Subject: Small helicopter for indoor search trials

Our university laboratory studies how to look for damage and injured people inside buildings after an earthquake. We need a small coaxial helicopter research drone: two rotors turning opposite ways on one mast. We will build and fly about five a year.

It flies indoors in nearly still air, over dusty floors, through broken doors and gaps. With the rotors turning it must stay within 400 mm across and 250 mm high. Ready to fly it must weigh less than 250 g, and it must lift up to 30 g of our own sensors on top of that. It has to climb, turn on the spot and move in any direction, and it should calm its own tilting, because our pilots are students. It must stand on its own feet on a flat floor.

We use two-cell 7.4 V lithium packs, and our chargers take a three-pin balance plug with 2.5 mm pitch. We plan on 24 W in hover and 0.08 hours, about five minutes, on a charge without our sensors. We need live pictures from the nose, control over a 2.4 GHz radio, and a height reading up to 2.5 m.

It will hit things. A blade that touches a wall should give way instead of wrecking the rotor, and we want to change a blade on site with small hand tools. A jammed rotor must not burn anything out. If the radio link is lost, both rotors must stop. One connection, pulled by hand, must cut all power.

We also teach with these machines, so the drive and the steering should be in plain view. Our students will take them apart often.

# The design

**1. What has to be lifted**

At the brief's limits the craft weighs 250 + 30 = 280 g, or 2.75 N. I aim for 3.5 N of thrust at full throttle, and design each of the four blades for 0.95 N of lift, a little over its share.

Hover power falls as the rotor grows. A 250 mm rotor would need about 24 × 350/250 = 34 W for the same lift, so it loses. I take 350 mm, which leaves 25 mm a side inside the 400 mm limit.

**2. Steering without a swashplate**

A swashplate gives strong control, but it puts sliding joints and pitch links into a rotor that will hit walls. I set the blades at a fixed pitch on their hubs and swing the battery under the mast, since we carry that mass anyway. The sum of the rotor speeds gives climb, and their difference gives yaw.

Two micro servos swing the pack ±25°, about axes 45 mm (roll) and 35 mm (pitch) above its middle. With its shell the pack weighs 25 g. Roll moves the centre of mass by 25 g × 45 × sin 25° / 231 g = 2.1 mm, pitch by 1.6 mm. That is gentle, and suits still air only. Holding the pack out takes 0.025 × 9.81 × 0.045 × sin 25° = 4.7 mN m, against 40 rated and 120 at stall.

**3. Calming the tilt**

A 124 mm weighted bar teeters ±15° on the head, 45° ahead of the upper blades. One nylon link passes its tilt to the upper hub, which feathers. The hub's own window stops it at 10.5°, just past the 9.6° that the link gives it.

**4. Two motors for one mast**

One motor with a reversing gear would leave yaw without a control, so each rotor has its own brushed motor. Direct drive fails: a rotor needs about 48 mN m at full throttle, and the motor stalls at 21. With 12 to 96 teeth, 8:1, the motor gives 6 mN m at 16,800 rpm, where its line still offers 21 × (1 − 16,800/27,000) = 7.9.

- The front motor hangs through the deck. Its long pinion passes the lower gear on a 3.6 mm shank and drives the upper gear.
- The rear motor stands shaft down, because the steering fills the space below. Meshing directly at 21.6 mm, its 12 mm wide can would cut into the upper gear, which reaches 19.5 mm. A 24-tooth idler moves it out to 31.4 mm.

All gears are module 0.4. The 12-tooth pinions are shifted by 0.3 to avoid undercut.

**5. A mast that is stiff enough**

A 2 mm hardened shaft turns the upper rotor inside a 4 mm stainless tube that turns the lower one. The tube runs right up to the head, because it is (3.99⁴ − 2.2⁴)/1.99⁴ = 15 times as stiff as the shaft alone.

The tube runs in two flanged ball bearings in the arch. The shaft runs in one at its foot and in two bronze bushes. Lift passes through a collar under the foot bearing, and through the upper gear's hub into the lower mast bearing. If the rotor jams, the motor's 21 mN m becomes 8 × 21 = 168 mN m, and the notched shaft sees 16 × 168/(π × 1.69³) = 177 MPa.

**6. Blades that give way**

At 2,100 rpm a 5 g blade at half radius pulls 0.005 × 220² × 0.0875 = 21 N; I use 23 N. A rigid root would also have to carry the lift in bending. So each grip flaps 0 to 10° on a 2 mm pin, and each blade folds about 90° either way on a brass bush.

A lower blade at its upper stop rises by no more than 165 × sin 10° = 29 mm. The hubs are 52.5 mm apart, so blades that stand straight out stay clear at their stops. A folded upper blade can dip 153 × sin 9.6° = 26 mm over a lower one raised 25 mm, which leaves less than their own depth: the flap range must shrink or the hubs move apart.

**7. Frame in plain view**

- Gear plate: milled aluminium, because it fixes the centres of motors, idler and lower gear, and draws off the motors' heat.
- Arch: printed ASA, with 2.4 mm holes round its M2 screws, so that it slides until the mast runs free.
- Deck and upright plates: clear acrylic.
- Legs: two 1.4 mm spring-wire hoops, touching the floor about 115 by 90 mm apart.
- A bent tail rod is glued into the frame.

**8. Power and leads**

The pack feeds one keyed 15 A plug, which is the isolator, then a 10 A fuse. Full throttle takes about 6.3 A. Each motor has a resettable fuse that holds 3.3 A and trips by 5.5 A. Servos and camera have their own 5 V rail, so a starting servo can't reset the controller. Servo and sensor plugs differ, so they can't be swapped. Leads run outside in loops, with slack where the pack swings.

**Making, at five a year**

No mould or die pays at this number.

- Printed: blades, caps, grips and pack shell (ABS), gear frame (ASA), roll cradle (clear resin).
- Laser-cut: deck and upright plates (acrylic).
- Routed: battery carrier (polycarbonate), its arm bent hot.
- Milled: gear plate and yoke (aluminium), rotor hubs (acetal), leg clamps (acrylic).
- Turned: shafts, head, gear hubs, idler pin, weights, bar rods, bushes, collar, sleeves.
- Turned and hobbed: main gears (acetal), idler (brass), pinions (stainless).
- Bent wire: leg hoops, tail rod.
- Boards: etched and populated.
- Bought: motors, servos, bearings, pack, link, ball studs, radio, camera, sensors, plugs, screws and pins.

**Assembly and service**

1. Press bushes, bearings, pinions and gears.
2. Build the drive on the gear plate: idler, lower gear, arch, upper gear, tube, collar, shaft, motors. Screw it to the deck.
3. Put the arm screws into the servo horns from behind. Build steering and nose aside, then clamp both under the deck.
4. Fit driver board, receiver and sensors.
5. Build each rotor on the bench, then slide sleeves and rotors onto the mast in turn.
6. Tie in the pack with its shell, plug in the leads, trim the balance.

A blade comes off with one screw and a lock nut. The pack and its shell are held by two releasable ties.

**Check against the brief**

- Width: met, 350 mm.
- Height: met, 217 + 62 sin 15° + 4.75 cos 15° = 238 mm with the bar at its stop.
- Mass: to be weighed. I planned 200 g; the sum of pieces and leads is nearer 231 g, which leaves 250 − 231 = 19 g.
- Payload: to be tested; 3.5/2.75 = 1.27 times the limit weight. The deck keeps no bay for it, so sensors must be placed in balance.
- 24 W in hover: to be tested; the estimate has no margin, and the pack shell adds weight. At the planned 3.3 A it is 7.4 × 3.3 = 24.4 W, so the nose plate and the gear plate must lose about 3 g between them.
- 0.08 h: to be tested; 7.4 × 0.35 × 0.8/24 = 0.086 h. Less with payload.
- Movement and calm flight: to be tested.
- Standing: met; the pack's shell hangs 24 mm off the floor. On legs 15 mm shorter a bare pack would keep only about 49 − (39 cos 25° + 26.5 sin 25°) = 2.5 mm at full pitch. A hard landing on the spring legs could use that up, and the balance lead could brush the floor. These legs leave 64 − (40.2 cos 25° + 27.9 sin 25°) = 15.8 mm under the shell, about 1 mm less with some roll added, and 64 − (40.7 cos 25° + 43.1 sin 25°) = 8.9 mm under the balance plug. Rubble may pierce a bare pack and start a fire, so a 1.2 mm shell covers its underside, sides and ends, all but the slots for the ties and a gap at the nose for the leads. Drops with a dummy pack must show that 15.8 mm is enough, and that the shell keeps rubble out.
- Charger plug, camera, radio: met, by a 3-pin JST XH plug of 2.5 mm pitch, a wireless camera at the nose and a 2.4 GHz receiver. Height reading: to be tested over dark floors, which return less light; the sensor is rated to 3 m. If it falls short of 2.5 m, a stronger one must replace it.
- Blade strike: to be tested, once folded blades clear the other rotor. Blade change: met, with one screwdriver; a pocket holds the nut.
- Jammed rotor: to be tested; the motor's resettable fuse has to trip in time. But at hover throttle a blocked motor draws only about (13,600/27,000 + 3.9/21) × 6.7 = 4.6 A, so the driver board first needs a cut-off below that.
- Lost radio: to be tested; the controller must cut the motors, and pull-downs stop them if its own signal fails.
- Single disconnect: met, but the plug hangs under the rotors, so it is no emergency stop. A switch on the transmitter, with a channel of its own, must make the controller cut both motors, so that nobody reaches under turning blades; it isn't in the model yet. The pilot tries it before every flight.
- Dust: to be tested. The ball bearings are shielded, the gears are open.
- Plain view: partly met; the tower hides the lower half of the rear motor, and the tube hides the inner shaft. The motor's upper 12.5 + 27 − 26 = 13.5 mm stand clear, which is enough for a closed can; can you teach the inner shaft from a loose one?
- Taking apart often: to be tested. Thread-forming screws would wear their holes in the cradle and the servo horns, and the pack might drop off in flight. So M1.6 screws with nuts hold both, and a second nut locks each against vibration. The thickest stack, 1.5 + 3.5 + 2 × 1.3 = 7.6 mm, leaves both nuts full of thread on an 8 mm screw. The horns' screws have their heads behind and stay in; a thread in the horn only keeps them from turning.

Weak spots that stay open:

- The thin blades may break at about 5 N on the tip, so carry the craft by its deck. They need a thicker root, unless strikes show that they fold first.
- The jaw tips of the grips and the arch's slim front half are the next to yield. Their crash loads have yet to be worked out, and their sections thickened to suit.
- Full throttle exceeds the drive's 40 mN m rating, so it is for short climbs, and a nearly empty pack won't reach it. How long the motors bear 48 mN m must be worked out, and the controller made to keep to it.
- Held to a bench, the mast may resonate near hover speed. Test on a tether. For bench work the laboratory needs a screened stand on rubber mounts, tap-tested to resonate well away from hover speed. That need is missed: the screen and the stiffness of the mounts have yet to be worked out. Until then no rotor turns on a bench with its blades on.

The model that follows doesn't have the stand, which holds up its release.

design.py (build123d, millimetres) builds the pieces and their assembly, and ends with product, the parts list, where each made piece names the folder of its shop programs. Its other words: bodies: what moves as one, the first standing still; joins: how the copies of a body hold; joints: a tree, each at 0 in the pose drawn; holds_by: the pair that keeps a setting, or hand, or load; stops: copies that meet at the end of a range; loops: pins that close a linkage; couples: gears, screws, belts and cables; cables: drawn only; order: each copy with the way it comes from, and how far; show: about six seconds of the product at work; in_place: wound, tied or threaded where it sits; yearly: how many are made in a year; spec: the ratings, loads, sizes and flows of such a product; drives: what moves each axis; tools: tool points with their payload; balances: it walks, flies, swims or balances. Part 1 of 3:

FILE: design.py
"""Coaxial helicopter research drone, steered by swinging its battery. The nose is at -x."""
from math import acos, atan2, cos, pi, radians, sin, tan

from build123d import *


# Heights above the floor
DECK_Z, DECK_T = 88, 2
DECK_TOP = DECK_Z + DECK_T
LOWER_HUB_Z, UPPER_HUB_Z, BAR_Z, HEAD_TOP = 151, 203.5, 217, 223
ROLL_Z, PITCH_Z = 74, 64  # the two steering axes

# Screws: thread, clearance hole, tap drill
M25, M25_CORE = 2.5, 2.05
M2, M2_CLEAR, M2_CORE = 2, 2.2, 1.6
M16, M16_CLEAR, M16_CORE = 1.6, 1.8, 1.25
PIN_D, PIN_PRESS, PIN_SLIP = 2, 1.98, 2.03  # ISO 2338 pins and their holes
REAM_STOCK = 0.01  # a printed hole that fits lies this much under the drill or reamer that sizes it
M16_NUT_T = 1.3  # the steering's nuts sit in pairs, locked against each other
NUT_AF, NUT_T, LOCK_NUT_T, NUT_PLAY = 4, 1.6, 2.2, 0.15  # M2 nuts, caught in pockets

# Blades: x runs out from the folding pivot, the leading edge is at +y
ROTOR_R, FOLD_R = 175, 22
BLADE_L = ROTOR_R - FOLD_R
PAD_D, PAD_T = 11, 2.5
PIVOT_D, PIVOT_BORE, PIVOT_HOLE_D, JAW_GAP = 3.2, 2.1, 3.3, PAD_T + 0.2  # the blade swings free on a bush that keeps the jaws apart
CAP_L, TENON_L, TENON_W, CAP_WALL, GLUE_GAP = 12, 7, 8, 0.9, 0.1
CAP_X = BLADE_L - CAP_L
CAP_ROUND = (7, 2)  # leading and trailing corner
CAMBER, EDGE_T = 0.06, 0.9
# x, y and z of the leading edge, chord, pitch, thickness
BLADE_ROWS = [(-3, 5.5, -0.2, 9.5, 1, 1.5), (5, 7.5, -0.8, 16, 1, 3.2), (21, 7.5, 0.8, 26, 20, 2.6), (CAP_X, 5, -3, 13.5, 16, 1.2)]
FOLDS = {"upper front": 1, "upper rear": -1, "lower right": 6, "lower left": -2}  # degrees that each blade stands folded back
FOLD_BACK, FOLD_AHEAD = 88.3, 92.5  # where the blade meets its grip

# Hubs and blade grips
HUB_H, HUB_W, SHOULDER_R, TONGUE_R, TONGUE_W, FORK_PLAY = 6, 8, 6.7, 12.5, 5, 0.2  # drag seats each grip against the same cheek
JAW_W, JAW_T, JAW_ROOT_R, JAW_TIP_R, JAW_TIP_D, JAW_TIP_T = 8, 1.75, 14.3, 36.5, 3, 0.9
UNDER_JAW_W = 7
GRIP_H = JAW_GAP + 2 * JAW_T
WAIST, HUB_NUT_Y, NUT_SLOT = (9.4, 13), 3.2, (6.4, 1.8)  # round the lower hub's set screw and its nut
KNUCKLE_R, KNUCKLE_D, KNUCKLE_L, KNUCKLE_PITCH, FLAP_PIN_L = 10, 6, 12, 21, 14
FLAP = 10  # how far a grip can rise from its droop stop
FLOOR_PLAY, FLOOR_RELIEF_H = 0.3, 5  # between its two stops the fork's floor stands clear of the tongue
RING_W, HUB_ROUND, SIDE_PLAY = 13, 2, 0.03
STUD_LUG_W, STUD_LUG_L = 4.4, 6
FEATHER_PIN_L, PUNCH_D, FEATHER_STOP = 16, 1.3, 10.5

# Head and stabilizer
SLEEVE_D, SLEEVE_BORE, HEAD_D, HEAD_Z, HEAD_NECK_L, HEAD_BORE_L, HEAD_SCREW_Z = 5.5, 4.1, 7.4, 190, 6, 10.5, 198
HEAD_L, HEAD_CHAMFER, HEAD_PILOT = HEAD_TOP - HEAD_Z, 0.6, (1.8, 11)
BAR_LEAD, TEETER = 45, 15
BAR_L, WEIGHT_D, WEIGHT_L, WEIGHT_CHAMFER, WEIGHT_HOLE_L, WEIGHT_PILOT_L = 124, 9.5, 14, 0.7, 6, 7.5
ROD_IN, ROD_THREAD_L, ROD_CHAMFER = 4.5, 5.5, 0.3  # threaded ends
YOKE_L, YOKE_W, YOKE_H, YOKE_ROUND, WINDOW_ROUND, TEETER_PIN_L = 19, 11, 4.7, 1, 2.5, 10
YOKE_WINDOW_L = (HEAD_D + YOKE_H * sin(radians(TEETER))) / cos(radians(TEETER))
HUB_WINDOW = (HEAD_D + 2 * SIDE_PLAY, (HEAD_D + HUB_H * sin(radians(FEATHER_STOP))) / cos(radians(FEATHER_STOP)))
ROD_X = YOKE_L / 2 - ROD_IN
ROD_L = BAR_L / 2 - WEIGHT_L + ROD_IN - ROD_X
BALL_D, BALL_ALONG, BALL_ACROSS, BALL_DROP = 3, 6.8, 8.2, 0.5
STUD_L, STUD_NECK_D, STUD_HEX, STUD_HOLE_L, STUD_PILOT_L = 2.5, 1.6, (3, 0.8), 3, 3.7
LINK_L, LINK_T, EYE_D, SOCKET_D, LINK_W = BAR_Z - UPPER_HUB_Z, 1.2, 5.4, 3.08, 2

# Gears: 20 degree involutes
MODULE, PRESSURE, BACKLASH, SHIFT = 0.4, 20, 0.05, 0.3
MAIN_TEETH, IDLER_TEETH, PINION_TEETH = 96, 24, 12
RATIO = MAIN_TEETH / PINION_TEETH
FRONT_MOTOR_X = -MODULE * (MAIN_TEETH + PINION_TEETH) / 2
IDLER_X = MODULE * (MAIN_TEETH + IDLER_TEETH) / 2
REAR_MOTOR_X = IDLER_X + MODULE * ((IDLER_TEETH + PINION_TEETH) / 2 + 2 * SHIFT)
LOWER_GEAR_Z, UPPER_GEAR_Z, GEAR_T, GEAR_HUB_D = 97.5, 107, 2.5, 9
GEAR_BORE, GEAR_SEAT_D = 7, 7.08  # knurled
RECESS_D, RECESS_DEPTH, GEAR_HOLES, GEAR_HOLE_D, GEAR_HOLE_R, GEAR_HOLE_TURN = (12, 34), 1, 6, 7, 12, 45
LOWER_HUB_L, GEAR_SCREW_Z = 8, 5.5
IDLER_Z, IDLER_T, IDLER_LIP_D, IDLER_LIP_T = 97.4, 3.2, 4.2, 0.45
PINION_T, SHANK_D, SHANK_L, PINION_BORE = 3.4, 3.6, 9, 2

# Gear plate and gear frame, heights above the deck
BRIDGE_TOP, BRIDGE_T, BRIDGE_W, FORK_X, BLEND_R = 6.8, 1.9, 9, 14, 2.1
CUP_WALL, FACE_T, MOTOR_PLAY = 1.3, 1.5, 0.4
GEARBOX_TOP, IDLER_ROOM_D, BACK_WINDOW_W, VENT_W, VENT_H, TOWER_TOP = 11, 11.6, 10, 8, 8, 26
SHELF_TOP = GEARBOX_TOP + FACE_T
ARCH_T, ARCH_BACK_W, ARCH_BACK_T, ARCH_X, ARCH_KNEE, ARCH_SHOULDER, ARCH_TOP = 4, 9.6, 5, 29.5, 21.5, 14.5, 33
COLLAR_D, COLLAR_Z, COLLAR_H = 9.8, 27.5, 6
FOOT_D, FOOT_TAP, EAR_D, EAR_T, EAR_HOLE_D = 4.8, 4.8, 5.4, 2.5, 2.4  # the frame slides on its screws until the mast runs free
FRONT_FEET, POSTS, TOES = ([(x, s * y) for s in (1, -1)] for x, y in ((FRONT_MOTOR_X, 11.5), (26.5, 11), (-30.5, 4.4)))
FEET = FRONT_FEET + POSTS
TAIL_Z, TAIL_SOCKET_D, TAIL_SOCKET_X, TAIL_IN = 20.5, 5, 44, 4.5
TAIL_D, TAIL_END_X, TAIL_DROP, TAIL_BEND_R = 1.6, 102, 8.5, 3

# Shafts and bearings
MF74 = dict(bore=4, outer=7, width=2.5, flange=8.2)
MF52 = dict(bore=2, outer=5, width=2.5, flange=6.2)
MR52 = dict(bore=2, outer=5, width=2.5, flange=0)
FLANGE_T, SEAT_TIGHT, METAL_TIGHT, LEAD_IN = 0.6, 0.03, 0.01, 0.3
INNER_D, INNER_Z, INNER_TOP = 1.99, 89, 200.3
OUTER_D, OUTER_BORE, OUTER_Z = 3.99, 2.2, 106.6
OUTER_END_D, OUTER_END_L = 3.9, 3.5  # turned down where the bushes swell it, so that it still passes the bearings
FLAT_DEPTH, FLAT_L, END_CHAMFER = 0.3, 3, 0.2
BUSH_SEAT_D, BUSH_SEAT_L, BUSH_D, BUSH_BORE, BUSH_L, BUSH_FLANGE_D, BUSH_FLANGE_T = 3, 4, 3.03, 2.03, 3, 3.9, 0.5
LIFT_D, LIFT_L, NOSE_D, NOSE_L = 7.4, 3.4, 3.1, 0.5
FOOT_BEARING_Z = DECK_TOP + BRIDGE_TOP - BRIDGE_T - FLANGE_T
LIFT_Z = FOOT_BEARING_Z - NOSE_L - LIFT_L
LOW_BEARING_Z = DECK_TOP + COLLAR_Z - FLANGE_T
TOP_BEARING_Z = DECK_TOP + COLLAR_Z + COLLAR_H + FLANGE_T
RING_NOSE_D = 5  # bears on an MF74's inner ring only
IDLER_BORE, IDLER_BEARING_Z = MR52["outer"] - METAL_TIGHT, IDLER_Z + IDLER_T - IDLER_LIP_T - MR52["width"]
IDLER_PIN_L, IDLER_PIN_HEAD = DECK_TOP + SHELF_TOP - IDLER_BEARING_Z, 0.8
NECK_TOP, END_PLAY = 167, 0.2
OUTER_TOP = HEAD_Z - END_PLAY - BUSH_FLANGE_T  # inside the sleeves the tube runs right up to the head, and stiffens the mast
NECK_SLEEVE_L = NECK_TOP - LOWER_HUB_Z - HUB_H / 2
LOWER_SLEEVE_L = LOWER_HUB_Z - HUB_H / 2 - TOP_BEARING_Z
UPPER_SLEEVE_L = OUTER_TOP - NECK_TOP
LOWER_TURN = 90
INNER_FLATS = [(LIFT_Z + LIFT_L / 2, 0), (LOWER_GEAR_Z + GEAR_SCREW_Z, 0), (HEAD_SCREW_Z, 0)]  # height, and turn from +y
OUTER_FLATS = [(UPPER_GEAR_Z + GEAR_SCREW_Z, 0), (LOWER_HUB_Z, LOWER_TURN - 180)]

# Motors, size 050
MOTOR_D, MOTOR_FLATS, MOTOR_L, MOTOR_PILOT_D, MOTOR_PILOT_L = 15.5, 12, 27, 6.15, 1.2
MOTOR_SHAFT_D, MOTOR_SHAFT_L, KNURL_D, KNURL_L, MOTOR_SCREWS, PILOT_HOLE_D = 2, 6.5, 2.04, 5, 11, 6.2
FRONT_FACE_Z, REAR_FACE_Z = DECK_TOP + BRIDGE_TOP - FACE_T, DECK_TOP + SHELF_TOP

# Deck, plates and legs
MID_X = 2  # the middle of the legs, behind the mast; clamps and hoops are measured from it
CLAMP_X, CLAMP_L, CLAMP_W, CLAMP_H = 32, 39, 9, 6
CLAMP_HOLES = [(x, s * y) for x, y in ((34.6, 17), (38.6, 12.4)) for s in (1, -1)]  # on both sides of the wire
PLATE_SCREW_Y, PLATE_SCREW_Z = 9, 84.2
DECK_NOSE, DECK_TAIL, DECK_W, DECK_ROUND = MID_X - CLAMP_X - CLAMP_W, 62, 43, 2
NOSE_PLATE_T, SERVO_PLATE_T = 4, 4
TAB_W, TAB_TOP, TAB_PLAY = 22, 98, 0.2  # the nose plate stands up through the deck
SHAFT_HOLE_D, WIRE_HOLE_D, DRIVER_HOLE_D = 4, 1.5, 4
TAIL_WINDOW_X, TAIL_WINDOW = 49.5, (10, 28)  # lightens the tail, under the driver board
WIRE_KEYS, KEY_D, KEY_SLIT_W = [(-20 + 2 * s, 20) for s in (-1, 1)], 1.3, 0.9  # the front motor's wires snap into these
WIRE_D, WIRE_R, GROOVE_W, NIP = 1.4, 2.5, 1.5, 0.04
HOOP_X, KNEE_X, KNEE_Y, SPLAY, LEAN, HOOK_L = 33.8, 41.5, 22, 55, 20, 6
HOOP_Y = KNEE_Y - (KNEE_X - HOOP_X) * tan(radians(SPLAY))
HOOP_Z = DECK_Z - WIRE_D / 2
LEG_L = (HOOP_Z - WIRE_D / 2 - WIRE_R * (1 + sin(radians(LEAN)))) / cos(radians(LEAN))
NOSE_PLATE_Z, NOSE_CORNER = 50, 7
SERVO_PLATE_W, SERVO_PLATE_Z, SERVO_PLATE_WAIST = 26, 52.5, 19
CAN_AT, CAN_D, CAN_L, CAN_PINS, CAN_LUG_D = (-48, 13.5), 8, 14, 3.5, 11

# Servos and steering
SERVO_L, SERVO_W, SERVO_UNDER, SERVO_OVER, SERVO_BOSS = 22, 11, 13.5, 3.5, 6.5
SERVO_MID, LUG_SPAN, LUG_PITCH, LUG_T, SERVO_PLAY = 5.5, 30, 26.5, 1.5, 0.2
SPLINE_D, SPLINE_TOP, HORN_FACE, HORN_T, HORN_HUB_D, HORN_HUB_L, HORN_PITCH, HORN_END_D = 4, 9.5, 10.5, 2, 6.5, 3.7, 13, 4
ROLL_SERVO_X, PITCH_SERVO_Y = MID_X + CLAMP_X - SERVO_PLATE_T, -0.5
CRADLE_T, CRADLE_W, CRADLE_H, CRADLE_ARM_H, CRADLE_FLANGE = 3.5, 17, 31.5, 10, (2.5, 19, 8)
HEAD_ROOM_D, HEAD_ROOM_L = 4.6, 1.8
SWING = 25  # the controller keeps roll and pitch together within a cone of this angle
PACK_X, PACK_Z, PACK_L, PACK_W, PACK_H, PACK_ROUND = 0, 25, 53, 22, 8, 1.5
SHELL_T, SHELL_PLAY, SHELL_MOUTH_Y = 1.2, 0.2, -1.5  # the leads leave on the near side of the mouth's edge
SHELL_OUT = SHELL_T + SHELL_PLAY
TRAY_Z, TRAY_L, ARM_W, ARM_HEAD, ARM_BEND_R, RELIEF_W, RELIEF_L = PACK_Z + PACK_H, 52, 9, (19, 9), 2, 2, 4.5
ARM_Y = PITCH_SERVO_Y - HORN_FACE
ARM_ROOT_Y, ARM_ROOT_Z = ARM_Y + ARM_BEND_R, DECK_T + ARM_BEND_R
TIE_XS, TIE_W, TIE_T, TIE_HEAD = (-8.5, 16.5), 2.5, 0.9, (4.5, 3.5, 4)

# Boards and modules
CONTROL_T, DRIVER_T, SPACER_D, SPACER_L = 1.6, 1, 3.4, 3
CONTROL_W, CONTROL_H, CONTROL_Y, CONTROL_Z = 30, 35, -6.5, 67
CONTROL_X = DECK_NOSE - NOSE_PLATE_T - SPACER_L
CONTROL_HOLES = [(10, 12), (-12, -14.5), (10, -14.5)]
DRIVER_OUTLINE = [(19.5, -21.5), (55.5, -21.5), (55.5, 21.5), (41, 21.5), (41, -13.8), (19.5, -13.8)]
DRIVER_HOLES = [(52, -18.5), (52, 18.5), (22.5, -18.5)]
RECEIVER, RECEIVER_AT = (7, 24, 13), (58.5, -6)
GYRO, GYRO_AT = (6, 16, 5), (59, -9)
CAMERA, CAMERA_AT, LENS_D, LENS_L = (10, 11, 8), (-14, 60.5), 6.5, 2
RANGER, RANGER_AT, RANGER_EYE_D, RANGER_EYES = (8, 9, 6), (58, 12), 1.6, 3  # under the tail, where neither the pack nor its leads swing into its view
FUSE_D, FUSE_L, FUSE_DOWN = 3.4, 7.1, 38  # tied to a leg, so far below its knee

UP = (Align.CENTER, Align.CENTER, Align.MIN)
DOWN = (Align.CENTER, Align.CENTER, Align.MAX)
CUT = Mode.SUBTRACT


def turned(profile):
    """The half section of a round piece, from (diameter, z) corners."""
    with BuildSketch(Plane.XZ) as half:
        Polygon(*[(d / 2, z) for d, z in profile], align=None)
    return half.sketch


def bore(d, at, along, depth):
    """A hole of that depth in the piece being built."""
    with Locations(Plane(at, z_dir=along)):
        Cylinder(d / 2, depth, align=UP, mode=CUT)


def lead_in(d, at, along):
    """The chamfer at the mouth of a hole in the piece being built."""
    with Locations(Plane(at, z_dir=along)):
        Cone(d / 2 + LEAD_IN, d / 2 - LEAD_IN, 2 * LEAD_IN, align=UP, mode=CUT)


def blended(outline):
    """The outline with its hollow corners rounded."""
    with BuildSketch() as plan:
        add(outline)
        hollow = lambda corner: sum(outline.face().is_inside(Vector(corner) + Vector(0.05, 0).rotate(Axis.Z, turn)) for turn in range(1, 360, 5)) > 37
        fillet(plan.vertices().filter_by(hollow), BLEND_R)
    return plan.sketch


def motor_outline(more=0, x=0, z=0):
    with BuildSketch(Plane((x, 0, z))) as outline:
        Circle(MOTOR_D / 2 + more)
        Rectangle(MOTOR_FLATS + 2 * more, 2 * MOTOR_D, mode=Mode.INTERSECT)
    return outline.sketch


# Rotors

def aerofoil(x, y, z, chord, pitch, thick, more=0):
    """A cambered section with a round nose; more thickens it all round."""
    plane = Plane((x, y, z), x_dir=(0, -cos(radians(pitch)), -sin(radians(pitch))), z_dir=(-1, 0, 0))
    stations = [(0.04, 0.35), (0.15, 0.85), (0.3, 1), (0.5, 0.85), (0.75, 0.45), (1, 0)]
    rise = lambda s: 4 * CAMBER * chord * s * (1 - s)
    side = lambda way: [(s * chord + more * (s == 1), rise(s) + way * ((EDGE_T + (thick - EDGE_T) * full) / 2 + more)) for s, full in stations]
    top, under = side(1), side(-1)
    with BuildSketch(plane) as section:
        with BuildLine():
            Spline(top)
            Line(top[-1], under[-1])
            Spline(under[::-1])
            ThreePointArc(under[0], (-more, 0), top[0])
        make_face()
    return section.sketch


def tip_row(x):
    """The blade's section, carried on past its last row."""
    a, b = BLADE_ROWS[-2:]
    return [p + (q - p) * (x - a[0]) / (b[0] - a[0]) for p, q in zip(a, b)]


def tip_middle(x):
    _, y, _, chord, pitch, _ = tip_row(x)
    return y - chord * cos(radians(pitch)) / 2


def make_lower_blade():
    with BuildPart() as blade:
        loft([aerofoil(*row) for row in [*BLADE_ROWS[:-1], tip_row(CAP_X + TENON_L)]], ruled=True)
        with BuildSketch():  # tenon for the tip cap
            with Locations((CAP_X + TENON_L, tip_middle(CAP_X))):
                Rectangle(2 * TENON_L, 3 * TENON_W)
                Rectangle(2 * TENON_L, TENON_W, mode=CUT)
        extrude(amount=PAD_D, both=True, mode=CUT)
        Cylinder(PAD_D / 2, PAD_T)
        with Locations((0, 0, PAD_T / 2)):  # room for the jaws
            Cylinder(JAW_TIP_R - FOLD_R + 1, PAD_T, align=UP, mode=CUT)
        with Locations((0, 0, -PAD_T / 2)):
            Box(UNDER_JAW_W + 0.6, 2 * PAD_D, PAD_T, align=DOWN, mode=CUT)
        Hole((PIVOT_HOLE_D - REAM_STOCK) / 2)
    return blade.part


def make_upper_blade():
    with BuildPart() as blade:
        add(mirror(make_lower_blade(), Plane.XZ, mode=Mode.PRIVATE))
    return blade.part


def make_lower_tip_cap():
    fat = GLUE_GAP + CAP_WALL
    with BuildPart() as socket:
        loft([aerofoil(*tip_row(x), GLUE_GAP) for x in (CAP_X - 1, CAP_X + TENON_L + 0.5)])
        with Locations((CAP_X, tip_middle(CAP_X))):
            Box(3 * TENON_L, TENON_W + 2 * GLUE_GAP, 2 * PAD_D, mode=Mode.INTERSECT)
    _, y, _, chord, pitch, _ = tip_row(CAP_X)
    lead, trail, narrow = y + 0.3, y - chord * cos(radians(pitch)) - 0.1, 1
    with BuildPart() as cap:
        loft([aerofoil(*tip_row(x), fat) for x in (CAP_X - 1, BLADE_L + 1)])
        with BuildSketch() as plan:
            Polygon((CAP_X, trail), (BLADE_L, trail + narrow), (BLADE_L, lead - narrow / 2), (CAP_X, lead), align=None)
            for pick, radius in zip((-1, 0), CAP_ROUND):
                fillet(plan.vertices().filter_by_position(Axis.X, BLADE_L - 0.01, BLADE_L + 0.01).sort_by(Axis.Y)[pick], radius)
        extrude(amount=PAD_D, both=True, mode=Mode.INTERSECT)
        add(socket.part, mode=CUT)
    return cap.part


def make_upper_tip_cap():
    with BuildPart() as cap:
        add(mirror(make_lower_tip_cap(), Plane.XZ, mode=Mode.PRIVATE))
    return cap.part


def knuckle(hand):
    """A flapping hinge's place: x along the blade, y along the pin, which is tilted like the blade."""
    return Pos(KNUCKLE_R, 0, 0) * Rot(hand * KNUCKLE_PITCH, 0, 0)


def make_lower_grip():
    """A fork for the hub's tongue, a long pointed jaw above the blade and a short one under it."""
    reach, root = TONGUE_R - KNUCKLE_R, JAW_ROOT_R - KNUCKLE_R
    with BuildPart() as grip:
        with BuildSketch(Plane.XY.offset(JAW_GAP / 2)):
            with BuildLine():
                edge = Polyline((JAW_TIP_R - JAW_TIP_D / 2, JAW_TIP_D / 2), (FOLD_R + 2, JAW_W / 2), (KNUCKLE_R, JAW_W / 2), (KNUCKLE_R, 0))
                RadiusArc((JAW_TIP_R, 0), edge @ 0, -JAW_TIP_D / 2)
                mirror(about=Plane.XZ)
            make_face()
        extrude(amount=JAW_T)
        with BuildSketch(Plane.XZ):
            Polygon((FOLD_R + 4, GRIP_H / 2), (JAW_TIP_R, JAW_GAP / 2 + JAW_TIP_T), (JAW_TIP_R, GRIP_H / 2), align=None)
        extrude(amount=JAW_W, both=True, mode=CUT)
        with BuildSketch(Plane.XY.offset(-GRIP_H / 2)):
            with Locations((FOLD_R, 0)):
                Circle(UNDER_JAW_W / 2)
                Rectangle(FOLD_R - KNUCKLE_R, UNDER_JAW_W, align=(Align.MAX, Align.CENTER))
        extrude(amount=JAW_T)
        with Locations((KNUCKLE_R + root / 2, 0)):
            Box(root, JAW_W, GRIP_H)
        with BuildSketch(Plane((FOLD_R, 0, -GRIP_H / 2))):  # the nut's pocket
            Circle(UNDER_JAW_W / 2)
            RegularPolygon((NUT_AF + NUT_PLAY) / 2, 6, major_radius=False, mode=CUT)
        extrude(amount=-NUT_T)
        with Locations(knuckle(1)):
            Cylinder(KNUCKLE_D / 2, KNUCKLE_L, rotation=(90, 0, 0))
            with Locations(Rot(0, 0, 0), Rot(0, FLAP, 0)):  # the fork's floor meets the tongue's end at both ends of the flap
                with Locations((reach - KNUCKLE_D / 2, 0)):
                    Box(KNUCKLE_D, TONGUE_W + 2 * FORK_PLAY, 2 * KNUCKLE_D, mode=CUT)
                Box(2 * (reach + FLOOR_PLAY), TONGUE_W + 2 * FORK_PLAY, FLOOR_RELIEF_H, mode=CUT)
            Cylinder((PIN_PRESS - REAM_STOCK) / 2, 2 * KNUCKLE_L, rotation=(90, 0, 0), mode=CUT)
        for at, way in pin_mouths(1, KNUCKLE_L):
            lead_in(PIN_PRESS, at, way)
        with Locations((FOLD_R, 0)):
            Hole(M2_CLEAR / 2)
    return grip.part


def make_upper_grip():
    with BuildPart() as grip:
        add(mirror(make_lower_grip(), Plane.XZ, mode=Mode.PRIVATE))
    return grip.part


def pin_mouths(hand, width, turn=0):
    """Where a flap pin enters a piece of that width from either side, and the way in."""
    hinge = Plane(Rot(0, 0, turn) * knuckle(hand))
    return [(hinge.origin - hinge.y_dir * side * width / 2, hinge.y_dir * side) for side in (1, -1)]


def tongues(hand):
    """Both ends of the hub being built are cut to a tongue, square to its flap pin."""
    for turn in (0, 180):
        with Locations(Rot(0, 0, turn) * knuckle(hand) * Pos(SHOULDER_R - KNUCKLE_R, 0, 0)), GridLocations(0, TONGUE_W + HUB_W, 1, 2):
            Box(TONGUE_R, HUB_W, 2 * HUB_W, align=(Align.MIN, Align.CENTER, Align.CENTER), mode=CUT)
        bore(PIN_SLIP, *pin_mouths(hand, 2 * TONGUE_W, turn)[0], 2 * TONGUE_W)
        lead_in(PIN_SLIP, *pin_mouths(hand, TONGUE_W, turn)[0])


def lower_hub_outline():
    with BuildSketch() as plan:
        Rectangle(2 * TONGUE_R, HUB_W)
        RectangleRounded(*WAIST, HUB_ROUND)
    return plan.sketch


NUT_SLOT_AT, NUT_SLOT_DEPTH = (0, -HUB_NUT_Y - NUT_T + NUT_SLOT[1] / 2), (HUB_H + NUT_AF + NUT_PLAY) / 2


def make_lower_hub():
    with BuildPart() as hub:
        extrude(lower_hub_outline(), HUB_H / 2, both=True)
        Hole(MF74["bore"] / 2)
        lead_in(MF74["bore"], (0, 0, -HUB_H / 2), (0, 0, 1))
        tongues(1)
        bore(M2_CLEAR, (0, 0, 0), (0, -1, 0), HUB_W)  # set screw, and the slot that its nut slides up into
        with BuildSketch(Plane((*NUT_SLOT_AT, -HUB_H / 2))):
            SlotOverall(*NUT_SLOT)
        extrude(amount=NUT_SLOT_DEPTH, mode=CUT)
    return hub.part


BALL_AT = Rot(0, 0, -BAR_LEAD) * Pos(BALL_ALONG, -BALL_ACROSS, -BALL_DROP)
# The link takes the near stud of yoke and hub; the far ones are their counterweights
STUDS = [Rot(0, 0, turn) * Plane((BALL_ALONG, -YOKE_W / 2, -BALL_DROP), z_dir=(0, -1, 0)).location for turn in (0, 180)]
YOKE_STUDS, HUB_STUDS = [Plane(stud) for stud in STUDS], [Plane(Rot(0, 0, -BAR_LEAD) * stud) for stud in STUDS]


def stud_holes(seats):
    for seat in seats:
        bore(M16, seat.origin, -seat.z_dir, STUD_HOLE_L)
        bore(M16_CORE, seat.origin, -seat.z_dir, STUD_PILOT_L)


def upper_hub_outline():
    with BuildSketch() as plan:
        RectangleRounded(2 * SHOULDER_R, RING_W, HUB_ROUND)
        with PolarLocations(0, 2, -BAR_LEAD), Locations((BALL_ALONG, STUD_LUG_L / 2 - YOKE_W / 2)):
            Rectangle(STUD_LUG_W, STUD_LUG_L)
        Rectangle(2 * SHOULDER_R, 2 * TONGUE_R, mode=Mode.INTERSECT)
        Rectangle(2 * TONGUE_R, HUB_W)
        RectangleRounded(*HUB_WINDOW, BLEND_R, mode=CUT)
    return plan.sketch


def make_upper_hub():
    """The window's ends centre it on the head, and its sides stop the feathering before the link is strained."""
    with BuildPart() as hub:
        extrude(upper_hub_outline(), HUB_H / 2, both=True)
        tongues(-1)
        stud_holes(HUB_STUDS)
        bore(PIN_PRESS, (TONGUE_R, 0, 0), (-1, 0, 0), TONGUE_R + FEATHER_PIN_L / 2)  # the pin stops on the step, and is punched out through it
        bore(PUNCH_D, (0, 0, 0), (-1, 0, 0), TONGUE_R)
        lead_in(PIN_PRESS, (TONGUE_R, 0, 0), (-1, 0, 0))
    return hub.part


def make_pivot_bush():
    with BuildPart() as bush:
        revolve(bored(PIVOT_PROFILE, PIVOT_BORE))
    return bush.part


PIVOT_PROFILE = [(PIVOT_D - 0.2, JAW_GAP), (PIVOT_D, JAW_GAP - 0.1), (PIVOT_D, 0)]
HEAD_NECK = [(SLEEVE_D, 0), (SLEEVE_D, HEAD_NECK_L - 1), (HEAD_D, HEAD_NECK_L)]
HEAD_PINS = [(Vector(0, 0, z - HEAD_Z), Vector(sin(radians(turn)), cos(radians(turn)), 0)) for z, turn in ((UPPER_HUB_Z, 90), (BAR_Z, BAR_LEAD))]
HEAD_PIN_HOLES = (PIN_SLIP, PIN_D - METAL_TIGHT)  # the feathering pin turns in the head, the teeter pin is pressed into it


def make_head():
    with BuildPart() as head:
        revolve(bored([*HEAD_NECK, (HEAD_D, HEAD_L - HEAD_CHAMFER), (HEAD_D - 2 * HEAD_CHAMFER, HEAD_L)], 0))
        bore(HEAD_PILOT[0], (0, 0, 0), (0, 0, 1), HEAD_PILOT[1])
        bore(PIN_D, (0, 0, 0), (0, 0, 1), HEAD_BORE_L)
        bore(M2, (0, 0, HEAD_SCREW_Z - HEAD_Z), (0, 1, 0), HEAD_D)  # set screw
        for (middle, way), d in zip(HEAD_PINS, HEAD_PIN_HOLES):
            bore(d, middle - way * HEAD_D, way, 2 * HEAD_D)
            lead_in(d, middle + way * HEAD_D / 2, -way)
    return head.part


def make_yoke():
    """The window's ends meet the head at the end of the teeter."""
    with BuildPart() as yoke:
        with BuildSketch():
            RectangleRounded(YOKE_L, YOKE_W, YOKE_ROUND)
            RectangleRounded(YOKE_WINDOW_L, HEAD_D + 2 * SIDE_PLAY, WINDOW_ROUND, mode=CUT)
        extrude(amount=YOKE_H / 2, both=True)
        bore(PIN_SLIP, (0, -YOKE_W, 0), (0, 1, 0), 2 * YOKE_W)
        lead_in(PIN_SLIP, (0, YOKE_W / 2, 0), (0, -1, 0))
        bore(M25, (-YOKE_L, 0, 0), (1, 0, 0), 2 * YOKE_L)  # threads for the rods and the ball studs
        stud_holes(YOKE_STUDS)
    return yoke.part


def make_link():
    """Its closed nylon eyes snap over the balls."""
    with BuildPart() as link:
        with BuildSketch():
            Rectangle(LINK_W, LINK_L)
            with GridLocations(0, LINK_L, 1, 2):
                Circle(EYE_D / 2)
        extrude(amount=LINK_T / 2, both=True)
        with GridLocations(0, LINK_L, 1, 2):
            Sphere(SOCKET_D / 2, mode=CUT)
    return link.part


def make_bar_rod():
    with BuildPart() as rod:
        Cylinder(M25 / 2, ROD_L, align=UP)
        chamfer(rod.edges().filter_by(GeomType.CIRCLE), ROD_CHAMFER)
    return rod.part


def make_weight():
    with BuildPart() as weight:
        Cylinder(WEIGHT_D / 2, WEIGHT_L, align=UP)
        chamfer(weight.edges().filter_by(GeomType.CIRCLE), WEIGHT_CHAMFER)
        bore(M25, (0, 0, 0), (0, 0, 1), WEIGHT_HOLE_L)
        bore(M25_CORE, (0, 0, 0), (0, 0, 1), WEIGHT_PILOT_L)
    return weight.part


# Mast

INNER_END = [(INNER_D - 2 * END_CHAMFER, 0), (INNER_D, END_CHAMFER)]
OUTER_END = [(OUTER_END_D - END_CHAMFER, 0), (OUTER_END_D, END_CHAMFER / 2), (OUTER_END_D, OUTER_END_L), (OUTER_D, OUTER_END_L + END_CHAMFER)]


def shaft(end, inside, length, flats):
    """A ground shaft with notches for set screws."""
    d = end[-1][0]
    with BuildPart() as part:
        revolve(turned([(inside, 0), *end, *[(across, length - z) for across, z in end[::-1]], (inside, length)]))
        with Locations(*[Rot(0, 0, turn) * Pos(0, d - FLAT_DEPTH, z) for z, turn in flats]):
            Box(2 * d, d, FLAT_L, mode=CUT)
    return part.part


def make_inner_shaft():
    with BuildPart() as part:
        add(shaft(INNER_END, 0, INNER_TOP - INNER_Z, [(z - INNER_Z, turn) for z, turn in INNER_FLATS]))
    return part.part


def make_outer_shaft():
    with BuildPart() as part:
        add(shaft(OUTER_END, OUTER_BORE, OUTER_TOP - OUTER_Z, [(z - OUTER_Z, turn) for z, turn in OUTER_FLATS]))
        bore(BUSH_SEAT_D, (0, 0, 0), (0, 0, 1), BUSH_SEAT_L)
        bore(BUSH_SEAT_D, (0, 0, OUTER_TOP - OUTER_Z), (0, 0, -1), BUSH_SEAT_L)
    return part.part


BUSH_PROFILE = [(BUSH_D - 0.2, BUSH_L), (BUSH_D, BUSH_L - 0.3), (BUSH_D, 0), (BUSH_FLANGE_D, 0), (BUSH_FLANGE_D, -BUSH_FLANGE_T)]
LIFT_PROFILE = [(NOSE_D, LIFT_L + NOSE_L), (NOSE_D, LIFT_L + 0.3), (NOSE_D + 0.6, LIFT_L), (LIFT_D - 0.4, LIFT_L), (LIFT_D, LIFT_L - 0.2), (LIFT_D, 0)]
LOWER_SLEEVE_PROFILE = [(RING_NOSE_D, 0), (SLEEVE_D, (RING_NOSE_D - SLEEVE_D) / 2), (SLEEVE_D, -LOWER_SLEEVE_L)]
UPPER_SLEEVE_PROFILE = [(SLEEVE_D - 0.6, 0), (SLEEVE_D, -0.3), (SLEEVE_D, -UPPER_SLEEVE_L)]
NECK_SLEEVE_PROFILE = [*UPPER_SLEEVE_PROFILE[:2], (SLEEVE_D, -NECK_SLEEVE_L)]


def bored(profile, d):
    """A turned outside with a hole right through."""
    return turned([(d, profile[0][1]), *profile, (d, profile[-1][1])])


def make_bush():
    with BuildPart() as bush:
        revolve(bored(BUSH_PROFILE, BUSH_BORE))
    return bush.part


def make_lift_collar():
    with BuildPart() as collar:
        revolve(bored(LIFT_PROFILE, PIN_D))
        bore(M2, (0, 0, LIFT_L / 2), (0, 1, 0), LIFT_D)
    return collar.part


def make_lower_sleeve():
    with BuildPart() as sleeve:
        revolve(bored(LOWER_SLEEVE_PROFILE, SLEEVE_BORE))
    return sleeve.part


def make_neck_sleeve():
    with BuildPart() as sleeve:
        revolve(bored(NECK_SLEEVE_PROFILE, SLEEVE_BORE))
    return sleeve.part


def make_upper_sleeve():
    with BuildPart() as sleeve:
        revolve(bored(UPPER_SLEEVE_PROFILE, SLEEVE_BORE))
    return sleeve.part


# Gears

def tip_d(teeth, shift):
    return MODULE * (teeth + 2 + 2 * shift)


def toothed(teeth, shift):
    """An involute outline with a tooth on +x."""
    pitch_r, tip_r = MODULE * teeth / 2, tip_d(teeth, shift) / 2
    base_r, root_r = pitch_r * cos(radians(PRESSURE)), tip_r - 2.25 * MODULE
    involute = lambda r: tan(a := acos(base_r / max(r, base_r))) - a
    half = lambda r: (pi / 2 + 2 * shift * tan(radians(PRESSURE)) - BACKLASH / MODULE) / teeth + involute(pitch_r) - involute(r)
    low_r = max(base_r, root_r)
    with BuildSketch() as outline:
        with BuildLine():
            for k in range(teeth):
                at = lambda r, side, n=k: (r * cos(a := 2 * pi * n / teeth + side * half(r)), r * sin(a))
                for side in (-1, 1):
                    ThreePointArc(at(low_r, side), at((low_r + tip_r) / 2, side), at(tip_r, side))
                    if low_r > root_r:
                        Line(at(root_r, side), at(low_r, side))
                ThreePointArc(at(tip_r, -1), at(tip_r, 0), at(tip_r, 1))
                RadiusArc(at(root_r, 1), at(root_r, -1, k + 1), -root_r)
        make_face()
    return outline.sketch


UPPER_HUB_L = LOW_BEARING_Z - UPPER_GEAR_Z
LOWER_NOSE_L = LOWER_GEAR_Z - DECK_TOP - BRIDGE_TOP
GEAR_SEAT = [(GEAR_SEAT_D - 2 * LEAD_IN, 0), (GEAR_SEAT_D, LEAD_IN), (GEAR_SEAT_D, GEAR_T), (GEAR_HUB_D, GEAR_T)]
UPPER_GEAR_HUB = [*GEAR_SEAT, (GEAR_HUB_D, UPPER_HUB_L - 0.8), (RING_NOSE_D, UPPER_HUB_L - 0.2), (RING_NOSE_D, UPPER_HUB_L)]
LOWER_GEAR_HUB = [(NOSE_D, -LOWER_NOSE_L), (NOSE_D, 0), *GEAR_SEAT, (GEAR_HUB_D, LOWER_HUB_L - 0.5), (GEAR_HUB_D - 1, LOWER_HUB_L)]


def make_main_gear():
    with BuildPart() as gear:
        extrude(toothed(MAIN_TEETH, -SHIFT), GEAR_T)
        with BuildSketch(Plane.XY.offset(GEAR_T)):
            Circle(RECESS_D[1] / 2)
            Circle(RECESS_D[0] / 2, mode=CUT)
        extrude(amount=-RECESS_DEPTH, mode=CUT)
        with PolarLocations(GEAR_HOLE_R, GEAR_HOLES, GEAR_HOLE_TURN):
            Hole(GEAR_HOLE_D / 2)
        Hole(GEAR_BORE / 2)
    return gear.part


def make_upper_gear_hub():
    """Its nose carries the lower rotor's lift into the lower mast bearing."""
    with BuildPart() as hub:
        revolve(bored(UPPER_GEAR_HUB, MF74["bore"]))
        bore(M2, (0, 0, GEAR_SCREW_Z), (0, 1, 0), GEAR_HUB_D)  # set screw
    return hub.part


def make_lower_gear_hub():
    """Its nose stands on the foot bearing's inner ring."""
    with BuildPart() as hub:
        revolve(bored(LOWER_GEAR_HUB, MF52["bore"]))
        bore(M2, (0, 0, GEAR_SCREW_Z), (0, 1, 0), GEAR_HUB_D)
    return hub.part


def make_idler():
    """It goes in with its lip on top, and hangs by it on the outer ring of its bearing."""
    with BuildPart() as idler:
        extrude(toothed(IDLER_TEETH, SHIFT), IDLER_T)
        Hole(IDLER_LIP_D / 2)
        bore(IDLER_BORE, (0, 0, IDLER_T), (0, 0, -1), IDLER_T - IDLER_LIP_T)
        lead_in(IDLER_BORE, (0, 0, IDLER_T), (0, 0, -1))
    return idler.part


IDLER_PIN = [(PIN_D - 2 * END_CHAMFER, IDLER_PIN_L), (PIN_D, IDLER_PIN_L - LEAD_IN), (PIN_D, 0), (NOSE_D, 0), (NOSE_D, -IDLER_PIN_HEAD)]


def make_idler_pin():
    """Its head holds the inner ring of the idler's bearing against the gear plate."""
    with BuildPart() as pin:
        revolve(bored(IDLER_PIN, 0))
    return pin.part


def make_short_pinion():
    with BuildPart() as pinion:
        extrude(toothed(PINION_TEETH, SHIFT), PINION_T)
        Hole(PINION_BORE / 2)
    return pinion.part


def make_long_pinion():
    with BuildPart() as pinion:
        extrude(toothed(PINION_TEETH, SHIFT), PINION_T)
        with Locations((0, 0, PINION_T)):
            Cylinder(SHANK_D / 2, SHANK_L, align=UP)
        Hole(PINION_BORE / 2)
    return pinion.part


# Airframe

def housing(x, feet, d):
    """The wall round the motor at x, with a lug out to each foot."""
    with BuildSketch() as plan:
        add(motor_outline(MOTOR_PLAY + CUP_WALL, x))
        for foot in feet:
            SlotCenterPoint((Vector(foot) + Vector(x, 0)) / 2, foot, d)
    return plan.sketch


def pedestal_outline():
    with BuildSketch() as plan:
        add(housing(FRONT_MOTOR_X, FRONT_FEET, FOOT_D))
        with Locations((TOES[0][0] + FOOT_D / 4, 0)):
            RectangleRounded(1.5 * FOOT_D, 2 * TOES[0][1] + FOOT_D, FOOT_D / 2)
    return blended(plan.sketch)


def shelf_outline():
    with BuildSketch() as plan:
        add(housing(REAR_MOTOR_X, POSTS, FOOT_D))
        with Locations((IDLER_X, 0)):
            Circle(FOOT_D / 2)
    return blended(plan.sketch)


def bridge_outline():
    """From the pedestal under the mast, forking round the idler to the two posts."""
    with BuildSketch() as plan:
        Polygon(*[(x, s * y) for s in (-1, 1) for x, y in ((FRONT_MOTOR_X, BRIDGE_W / 2), (FORK_X, BRIDGE_W / 2), POSTS[0])[::-s]], align=None)
    return plan.sketch


def gearbox_outline():
    """The room of the rear pinion and the idler; it is open at the back, for air and a view of the mesh."""
    with BuildSketch() as plan:
        add(motor_outline(MOTOR_PLAY, REAR_MOTOR_X))
        with Locations((IDLER_X, 0)):
            Circle(IDLER_ROOM_D / 2)
        with Locations((REAR_MOTOR_X + MOTOR_FLATS / 2, 0)):
            Rectangle(MOTOR_FLATS, BACK_WINDOW_W)
    return plan.sketch


IDLER_BOSS_Z = IDLER_BEARING_Z + MR52["width"] - DECK_TOP
MOTOR_FACES = [(FRONT_MOTOR_X, BRIDGE_TOP), (REAR_MOTOR_X, SHELF_TOP)]


def make_gear_plate():
    """Carries both motors by their pilots, the foot bearing and the idler at fixed centres, and draws the motors' heat off."""
    with BuildPart() as plate:
        extrude(pedestal_outline(), BRIDGE_TOP)
        extrude(shelf_outline(), SHELF_TOP)
        extrude(Pos(0, 0, BRIDGE_TOP - BRIDGE_T) * bridge_outline(), BRIDGE_T, (0, 0, 1))
        extrude(motor_outline(MOTOR_PLAY, FRONT_MOTOR_X), FRONT_FACE_Z - DECK_TOP, mode=CUT)
        extrude(gearbox_outline(), GEARBOX_TOP, mode=CUT)
        with Locations((IDLER_X, 0, IDLER_BOSS_Z)):
            Cylinder(NOSE_D / 2, GEARBOX_TOP - IDLER_BOSS_Z, align=UP)
        for x, z in MOTOR_FACES:
            bore(PILOT_HOLE_D, (x, 0, z), (0, 0, -1), FACE_T)
            for side in (1, -1):
                bore(M16_CLEAR, (x, side * MOTOR_SCREWS / 2, z), (0, 0, -1), FACE_T)
        bore(MF52["outer"] - METAL_TIGHT, (0, 0, 0), (0, 0, 1), BRIDGE_TOP)
        lead_in(MF52["outer"] - METAL_TIGHT, (0, 0, BRIDGE_TOP - BRIDGE_T), (0, 0, 1))
        bore(PIN_PRESS, (IDLER_X, 0, 0), (0, 0, 1), SHELF_TOP)
        for x, y in FRONT_FEET + TOES:
            bore(M2, (x, y, 0), (0, 0, 1), BRIDGE_TOP)
        for x, y in POSTS:
            bore(M2_CORE, (x, y, 0), (0, 0, 1), SHELF_TOP)
            for z, way in ((0, 1), (SHELF_TOP, -1)):
                bore(M2, (x, y, z), (0, 0, way), FOOT_TAP)
    return plate.part


def half_arch(t):
    """From the knee to the mast and back, t deep."""
    slope = atan2(ARCH_TOP - ARCH_KNEE, ARCH_X - ARCH_SHOULDER)
    inner = [(ARCH_X - t, ARCH_KNEE - t * tan(pi / 4 - slope / 2)), (ARCH_SHOULDER - t * tan(slope / 2), ARCH_TOP - t), (0, ARCH_TOP - t)]
    return [*inner, (0, ARCH_TOP), (ARCH_SHOULDER, ARCH_TOP), (ARCH_X, ARCH_KNEE)]


def make_gear_frame():
    """The arch with the mast collar, and the tower round the rear motor. The arch's rear half is wide, and holds the collar sideways."""
    with BuildPart() as frame:
        with BuildSketch(Plane.XZ):
            Polygon(*[(-x, z) for x, z in (*half_arch(ARCH_T), (ARCH_X, BRIDGE_TOP), (ARCH_X - ARCH_T, BRIDGE_TOP))], align=None)
        extrude(amount=ARCH_T / 2, both=True)
        with BuildSketch(Plane.XZ):
            Polygon(*half_arch(ARCH_BACK_T), align=None)
        extrude(amount=ARCH_BACK_W / 2, both=True)
        with Locations((0, 0, COLLAR_Z)):
            Cylinder(COLLAR_D / 2, COLLAR_H, align=UP)
        extrude(motor_outline(MOTOR_PLAY + CUP_WALL, REAR_MOTOR_X, SHELF_TOP), TOWER_TOP - SHELF_TOP)
        extrude(Pos(0, 0, SHELF_TOP) * blended(housing(REAR_MOTOR_X, POSTS, EAR_D)), EAR_T)
        toe, heel = TOES[0][0] - FOOT_D / 2, ARCH_T - ARCH_X
        with BuildSketch(Plane(((toe + heel) / 2, 0, BRIDGE_TOP))):
            RectangleRounded(heel - toe, 2 * TOES[0][1] + FOOT_D, FOOT_D / 2)
        extrude(amount=EAR_T)
        with Locations(Plane((REAR_MOTOR_X, 0, TAIL_Z), z_dir=(1, 0, 0))):
            Cylinder(TAIL_SOCKET_D / 2, TAIL_SOCKET_X - REAR_MOTOR_X, align=UP)
        extrude(motor_outline(MOTOR_PLAY, REAR_MOTOR_X), ARCH_TOP, mode=CUT)
        with Locations((REAR_MOTOR_X + 1, MOTOR_D / 2, SHELF_TOP + EAR_T + VENT_H / 2 + 0.5)):
            Box(VENT_W, MOTOR_D / 2, VENT_H, mode=CUT)
        bore(MF74["outer"] - SEAT_TIGHT, (0, 0, COLLAR_Z), (0, 0, 1), COLLAR_H)
        bore(TAIL_D + 0.1, (TAIL_SOCKET_X, 0, TAIL_Z), (-1, 0, 0), TAIL_IN)
        for z, way in ((COLLAR_Z, 1), (COLLAR_Z + COLLAR_H, -1)):
            lead_in(MF74["outer"] - SEAT_TIGHT, (0, 0, z), (0, 0, way))
        for x, y, z in EARS:
            bore(EAR_HOLE_D, (x, y, z), (0, 0, -1), EAR_T)
    return frame.part


EARS = [(x, y, z + EAR_T) for places, z in ((TOES, BRIDGE_TOP), (POSTS, SHELF_TOP)) for x, y in places]
CLAMP_SCREWS = [(MID_X + end * x, y) for end in (1, -1) for x, y in CLAMP_HOLES]
CAN_HOLES = [(CAN_AT[0], CAN_AT[1] + s * CAN_PINS / 2) for s in (1, -1)]


def make_deck():
    with BuildPart() as deck:
        with BuildSketch():
            with Locations(((DECK_NOSE - NOSE_PLATE_T + DECK_TAIL) / 2, 0)):
                RectangleRounded(DECK_TAIL - DECK_NOSE + NOSE_PLATE_T, DECK_W, DECK_ROUND)
            with Locations((CAN_AT[0] + CAN_LUG_D / 2, CAN_AT[1])):
                SlotCenterToCenter(CAN_LUG_D, CAN_LUG_D)
            with Locations((DECK_NOSE - NOSE_PLATE_T / 2, 0)):
                Rectangle(NOSE_PLATE_T + 2 * TAB_PLAY, TAB_W + 2 * TAB_PLAY, mode=CUT)
            add(motor_outline(MOTOR_PLAY + 0.2, FRONT_MOTOR_X), mode=CUT)
            with Locations((TAIL_WINDOW_X, 0)):
                RectangleRounded(*TAIL_WINDOW, DECK_ROUND, mode=CUT)
            with Locations((REAR_MOTOR_X, 0)), GridLocations(0, MOTOR_SCREWS, 1, 2):  # for the driver, under the rear motor's screws
                Circle(DRIVER_HOLE_D / 2, mode=CUT)
            Circle(SHAFT_HOLE_D / 2, mode=CUT)
            with Locations(*WIRE_KEYS):
                Circle(KEY_D / 2, mode=CUT)
                Rectangle(KEY_SLIT_W, DECK_W, align=(Align.CENTER, Align.MIN), mode=CUT)
            with Locations(*CAN_HOLES, DRIVER_SOCKETS["plus"], DRIVER_SOCKETS["minus"]):
                Circle(WIRE_HOLE_D / 2, mode=CUT)
            with Locations(*FEET, *CLAMP_SCREWS):
                Circle(EAR_HOLE_D / 2, mode=CUT)
            with Locations(*DRIVER_HOLES):
                Circle(M2 / 2, mode=CUT)
        extrude(amount=DECK_T)
    return deck.part

def groove_line():
    """The leg hoop's middle, where it lies in its clamp: a U right across it, so that the legs can't turn."""
    with BuildLine() as line:
        FilletPolyline((KNEE_X, -KNEE_Y), (HOOP_X, -HOOP_Y), (HOOP_X, HOOP_Y), (KNEE_X, KNEE_Y), radius=WIRE_R)
    return line.wire()


def make_leg_clamp():
    with BuildPart() as clamp:
        with Locations((CLAMP_X + CLAMP_W / 2, 0)):
            Box(CLAMP_W, CLAMP_L, CLAMP_H, align=DOWN)
        with BuildSketch():  # shallower than the wire, so that the deck nips it
            trace(groove_line(), line_width=GROOVE_W)
        extrude(amount=NIP - WIRE_D, mode=CUT)
        for x, y in CLAMP_HOLES:
            bore(M2, (x, y, 0), (0, 0, -1), CLAMP_H)
        for side in (1, -1):
            bore(M2, (CLAMP_X, side * PLATE_SCREW_Y, PLATE_SCREW_Z - DECK_Z), (1, 0, 0), CLAMP_W)
    return clamp.part


def leg_path():
    """Half a hoop: from the middle of the clamp, out to the knee, down the leg and round the hooked foot."""
    out, lean = Vector(cos(radians(SPLAY)), sin(radians(SPLAY)), 0), radians(LEAN)
    down, inward = out * sin(lean) - Vector(0, 0, cos(lean)), -out * cos(lean) - Vector(0, 0, sin(lean))
    ankle = Vector(KNEE_X, KNEE_Y, 0) + down * LEG_L
    toe = ankle + inward * 2 * WIRE_R
    with BuildLine() as path:
        FilletPolyline((HOOP_X, 0, 0), (HOOP_X, HOOP_Y, 0), (KNEE_X, KNEE_Y, 0), ankle, radius=WIRE_R)
        ThreePointArc(ankle, ankle + (inward + down) * WIRE_R, toe)
        Line(toe, toe - down * HOOK_L)
    return path.wire(), toe - down * HOOK_L, down, -inward


def make_leg_hoop():
    with BuildPart() as hoop:
        with BuildSketch(Plane((HOOP_X, 0, 0), z_dir=(0, 1, 0))):
            Circle(WIRE_D / 2)
        sweep(path=leg_path()[0])
        mirror(about=Plane.XZ)
    return hoop.part


TAIL_L = TAIL_END_X - TAIL_SOCKET_X + TAIL_IN


def make_tail_rod():
    with BuildPart() as rod:
        with BuildLine() as path:
            FilletPolyline((0, 0, 0), (TAIL_L, 0, 0), (TAIL_L, 0, -TAIL_DROP), radius=TAIL_BEND_R)
        with BuildSketch(Plane.YZ):
            Circle(TAIL_D / 2)
        sweep(path=path.wire())
    return rod.part


# The upright plates are drawn as seen from the nose: x to the right, y up from the floor.
CONTROL_SCREWS = [(-CONTROL_Y + x, CONTROL_Z + y) for x, y in CONTROL_HOLES]
PLATE_SCREWS = [(s * PLATE_SCREW_Y, PLATE_SCREW_Z) for s in (1, -1)]
ROLL_LUGS = [(0, ROLL_Z - SERVO_MID + s * LUG_PITCH / 2) for s in (1, -1)]


def make_nose_plate():
    with BuildPart() as plate:
        with BuildSketch() as face:
            with Locations((0, (DECK_Z + NOSE_PLATE_Z) / 2)):
                Rectangle(CLAMP_L, DECK_Z - NOSE_PLATE_Z)
            fillet(face.vertices().group_by(Axis.Y)[0].sort_by(Axis.X)[-1], DECK_ROUND)
            chamfer(face.vertices().group_by(Axis.X)[0].sort_by(Axis.Y)[0], NOSE_CORNER)  # clears the pack at full roll and pitch
            with Locations((0, DECK_Z)):
                RectangleRounded(TAB_W, 2 * (TAB_TOP - DECK_Z), DECK_ROUND / 2)
            with Locations(*PLATE_SCREWS):
                Circle(M2_CLEAR / 2, mode=CUT)
            with Locations(*CONTROL_SCREWS):
                Circle(M16 / 2, mode=CUT)
        extrude(amount=NOSE_PLATE_T)
    return plate.part


def make_servo_plate():
    with BuildPart() as plate:
        with BuildSketch() as face:
            Polygon(*[(s * w / 2, z) for s in (1, -1) for w, z in ((SERVO_PLATE_WAIST, SERVO_PLATE_Z), (SERVO_PLATE_W, DECK_Z - CLAMP_H), (SERVO_PLATE_W, DECK_Z))[::s]], align=None)
            fillet(face.vertices().group_by(Axis.Y)[0], DECK_ROUND)
            with Locations((SERVO_W / 2 + SERVO_PLAY, ROLL_Z - SERVO_MID)):  # open at the far side: the servo slides in with its lead behind the plate
                Rectangle(SERVO_PLATE_W, SERVO_L + 2 * SERVO_PLAY, align=(Align.MAX, Align.CENTER), mode=CUT)
            with Locations(*PLATE_SCREWS):
                Circle(M2_CLEAR / 2, mode=CUT)
            with Locations(*ROLL_LUGS):
                Circle(M16 / 2, mode=CUT)
        extrude(amount=SERVO_PLATE_T)
    return plate.part


# Steering

CRADLE_FACE_X = ROLL_SERVO_X - HORN_FACE
CRADLE_MID = PITCH_Z + SERVO_MID - ROLL_Z
PITCH_LUGS = [CRADLE_MID + s * LUG_PITCH / 2 for s in (1, -1)]


def make_roll_cradle():
    """Its origin lies on the roll axis, under the mast."""
    thick, wide, high = CRADLE_FLANGE
    with BuildPart() as cradle:
        with BuildSketch(Plane.XZ.offset(-PITCH_SERVO_Y)):
            with Locations((0, CRADLE_MID)):
                RectangleRounded(CRADLE_W, CRADLE_H, 4)
            Polygon((0, -CRADLE_ARM_H), (CRADLE_FACE_X - thick, -high / 2), (CRADLE_FACE_X - thick, high / 2), (0, CRADLE_ARM_H / 2 + 2), align=None)
            with Locations((SERVO_W / 2 + SERVO_PLAY, CRADLE_MID)):  # open at the front: the servo slides in with its lead behind the cradle
                Rectangle(CRADLE_W, SERVO_L + 2 * SERVO_PLAY, align=(Align.MAX, Align.CENTER), mode=CUT)
            with Locations(*[(0, z) for z in PITCH_LUGS]):
                Circle(M16_CLEAR / 2, mode=CUT)
        extrude(amount=-CRADLE_T)
        with BuildSketch(Plane.YZ.offset(CRADLE_FACE_X)):
            RectangleRounded(wide, high, 2)
            with GridLocations(HORN_PITCH, 0, 2, 1):
                Circle(M16_CLEAR / 2, mode=CUT)
        extrude(amount=-thick)
        bore(HEAD_ROOM_D, (CRADLE_FACE_X, 0, 0), (-1, 0, 0), HEAD_ROOM_L)
    return cradle.part


def tray_outline():
    with BuildSketch() as tray:
        with Locations((PACK_X, 0)):
            RectangleRounded(TRAY_L, PACK_W, 2)
        with Locations((0, -PACK_W / 2)):
            Rectangle(ARM_W, 2 * (ARM_ROOT_Y + PACK_W / 2), mode=CUT)
            with GridLocations(ARM_W + RELIEF_W, 0, 2, 1):
                SlotOverall(2 * RELIEF_L, RELIEF_W, rotation=90, mode=CUT)
    return tray.sketch


def arm_outline():
    """From the end of the bend up to the head that the horn is screwed to."""
    length = PITCH_Z - TRAY_Z - ARM_ROOT_Z
    with BuildSketch() as arm:
        Rectangle(ARM_W, length, align=(Align.CENTER, Align.MIN))
        with Locations((0, length)):
            SlotOverall(*ARM_HEAD)
            Circle(HEAD_ROOM_D / 2, mode=CUT)
            with GridLocations(HORN_PITCH, 0, 2, 1):
                Circle(M16_CLEAR / 2, mode=CUT)
    return arm.sketch


def make_battery_carrier():
    """One sheet: the tray, and the arm bent up from its near edge. Its origin is the tray's underside, under the mast."""
    with BuildPart() as carrier:
        extrude(tray_outline(), DECK_T)
        with BuildSketch(Plane.XZ.offset(-ARM_ROOT_Y)):
            Rectangle(ARM_W, DECK_T, align=(Align.CENTER, Align.MIN))
        revolve(axis=Axis((0, ARM_ROOT_Y, ARM_ROOT_Z), (-1, 0, 0)), revolution_arc=90)
        extrude(Plane.XZ.shift_origin((0, 0, ARM_ROOT_Z)).offset(-ARM_Y) * arm_outline(), DECK_T)
    return carrier.part


def make_pack_shell():
    """A trough that guards the pack from rubble. At the nose its near side is open for the leads."""
    with BuildPart() as trough:
        with BuildSketch():
            RectangleRounded(PACK_L + 2 * SHELL_OUT, PACK_W + 2 * SHELL_OUT, PACK_ROUND)
        extrude(amount=SHELL_T + PACK_H)
        with Locations((0, 0, SHELL_T)):
            Box(PACK_L + 2 * SHELL_PLAY, PACK_W + 2 * SHELL_PLAY, 2 * PACK_H, align=UP, mode=CUT)
        with Locations((PACK_ROUND - PACK_L / 2, SHELL_MOUTH_Y, 0)):
            Box(PACK_L, PACK_W, 4 * PACK_H, align=(Align.MAX, Align.MAX, Align.CENTER), mode=CUT)
        for side, wide in ((1, TIE_W), (-1, TIE_HEAD[0])):  # slots, so that the ties lie tight on the tray too
            with Locations(*[(x - PACK_X, side * PACK_W, 0) for x in TIE_XS]):
                Box(wide + 2 * SHELL_PLAY, PACK_W, 4 * PACK_H, mode=CUT)
    return trough.part


# Boards

def make_control_board():
    with BuildPart() as board:
        with BuildSketch():
            Rectangle(CONTROL_W, CONTROL_H)
            with Locations(*CONTROL_HOLES):
                Circle(M16_CLEAR / 2, mode=CUT)
        extrude(amount=CONTROL_T)
    return board.part


def make_driver_board():
    with BuildPart() as board:
        with BuildSketch() as outline:
            Polygon(*DRIVER_OUTLINE, align=None)
            fillet(outline.vertices(), 1)
            with Locations(*DRIVER_HOLES):
                Circle(M16_CLEAR / 2, mode=CUT)
        extrude(amount=DRIVER_T)
    return board.part


# Bought parts

def make_pan_screw(d, length):
    """ISO 7045, with its cross recess."""
    high = 0.8 * d
    with BuildPart() as screw:
        revolve(turned([(0, -length), (0.75 * d, -length), (d, 0.12 * d - length), (d, 0), (2 * d, 0), (2 * d, 0.45 * high), (1.7 * d, 0.8 * high), (1.2 * d, high), (0, high)]))
        with Locations((0, 0, high)), PolarLocations(0, 2, angular_range=180):
            Box(d, 0.2 * d, high / 2, align=DOWN, mode=CUT)
    return screw.part
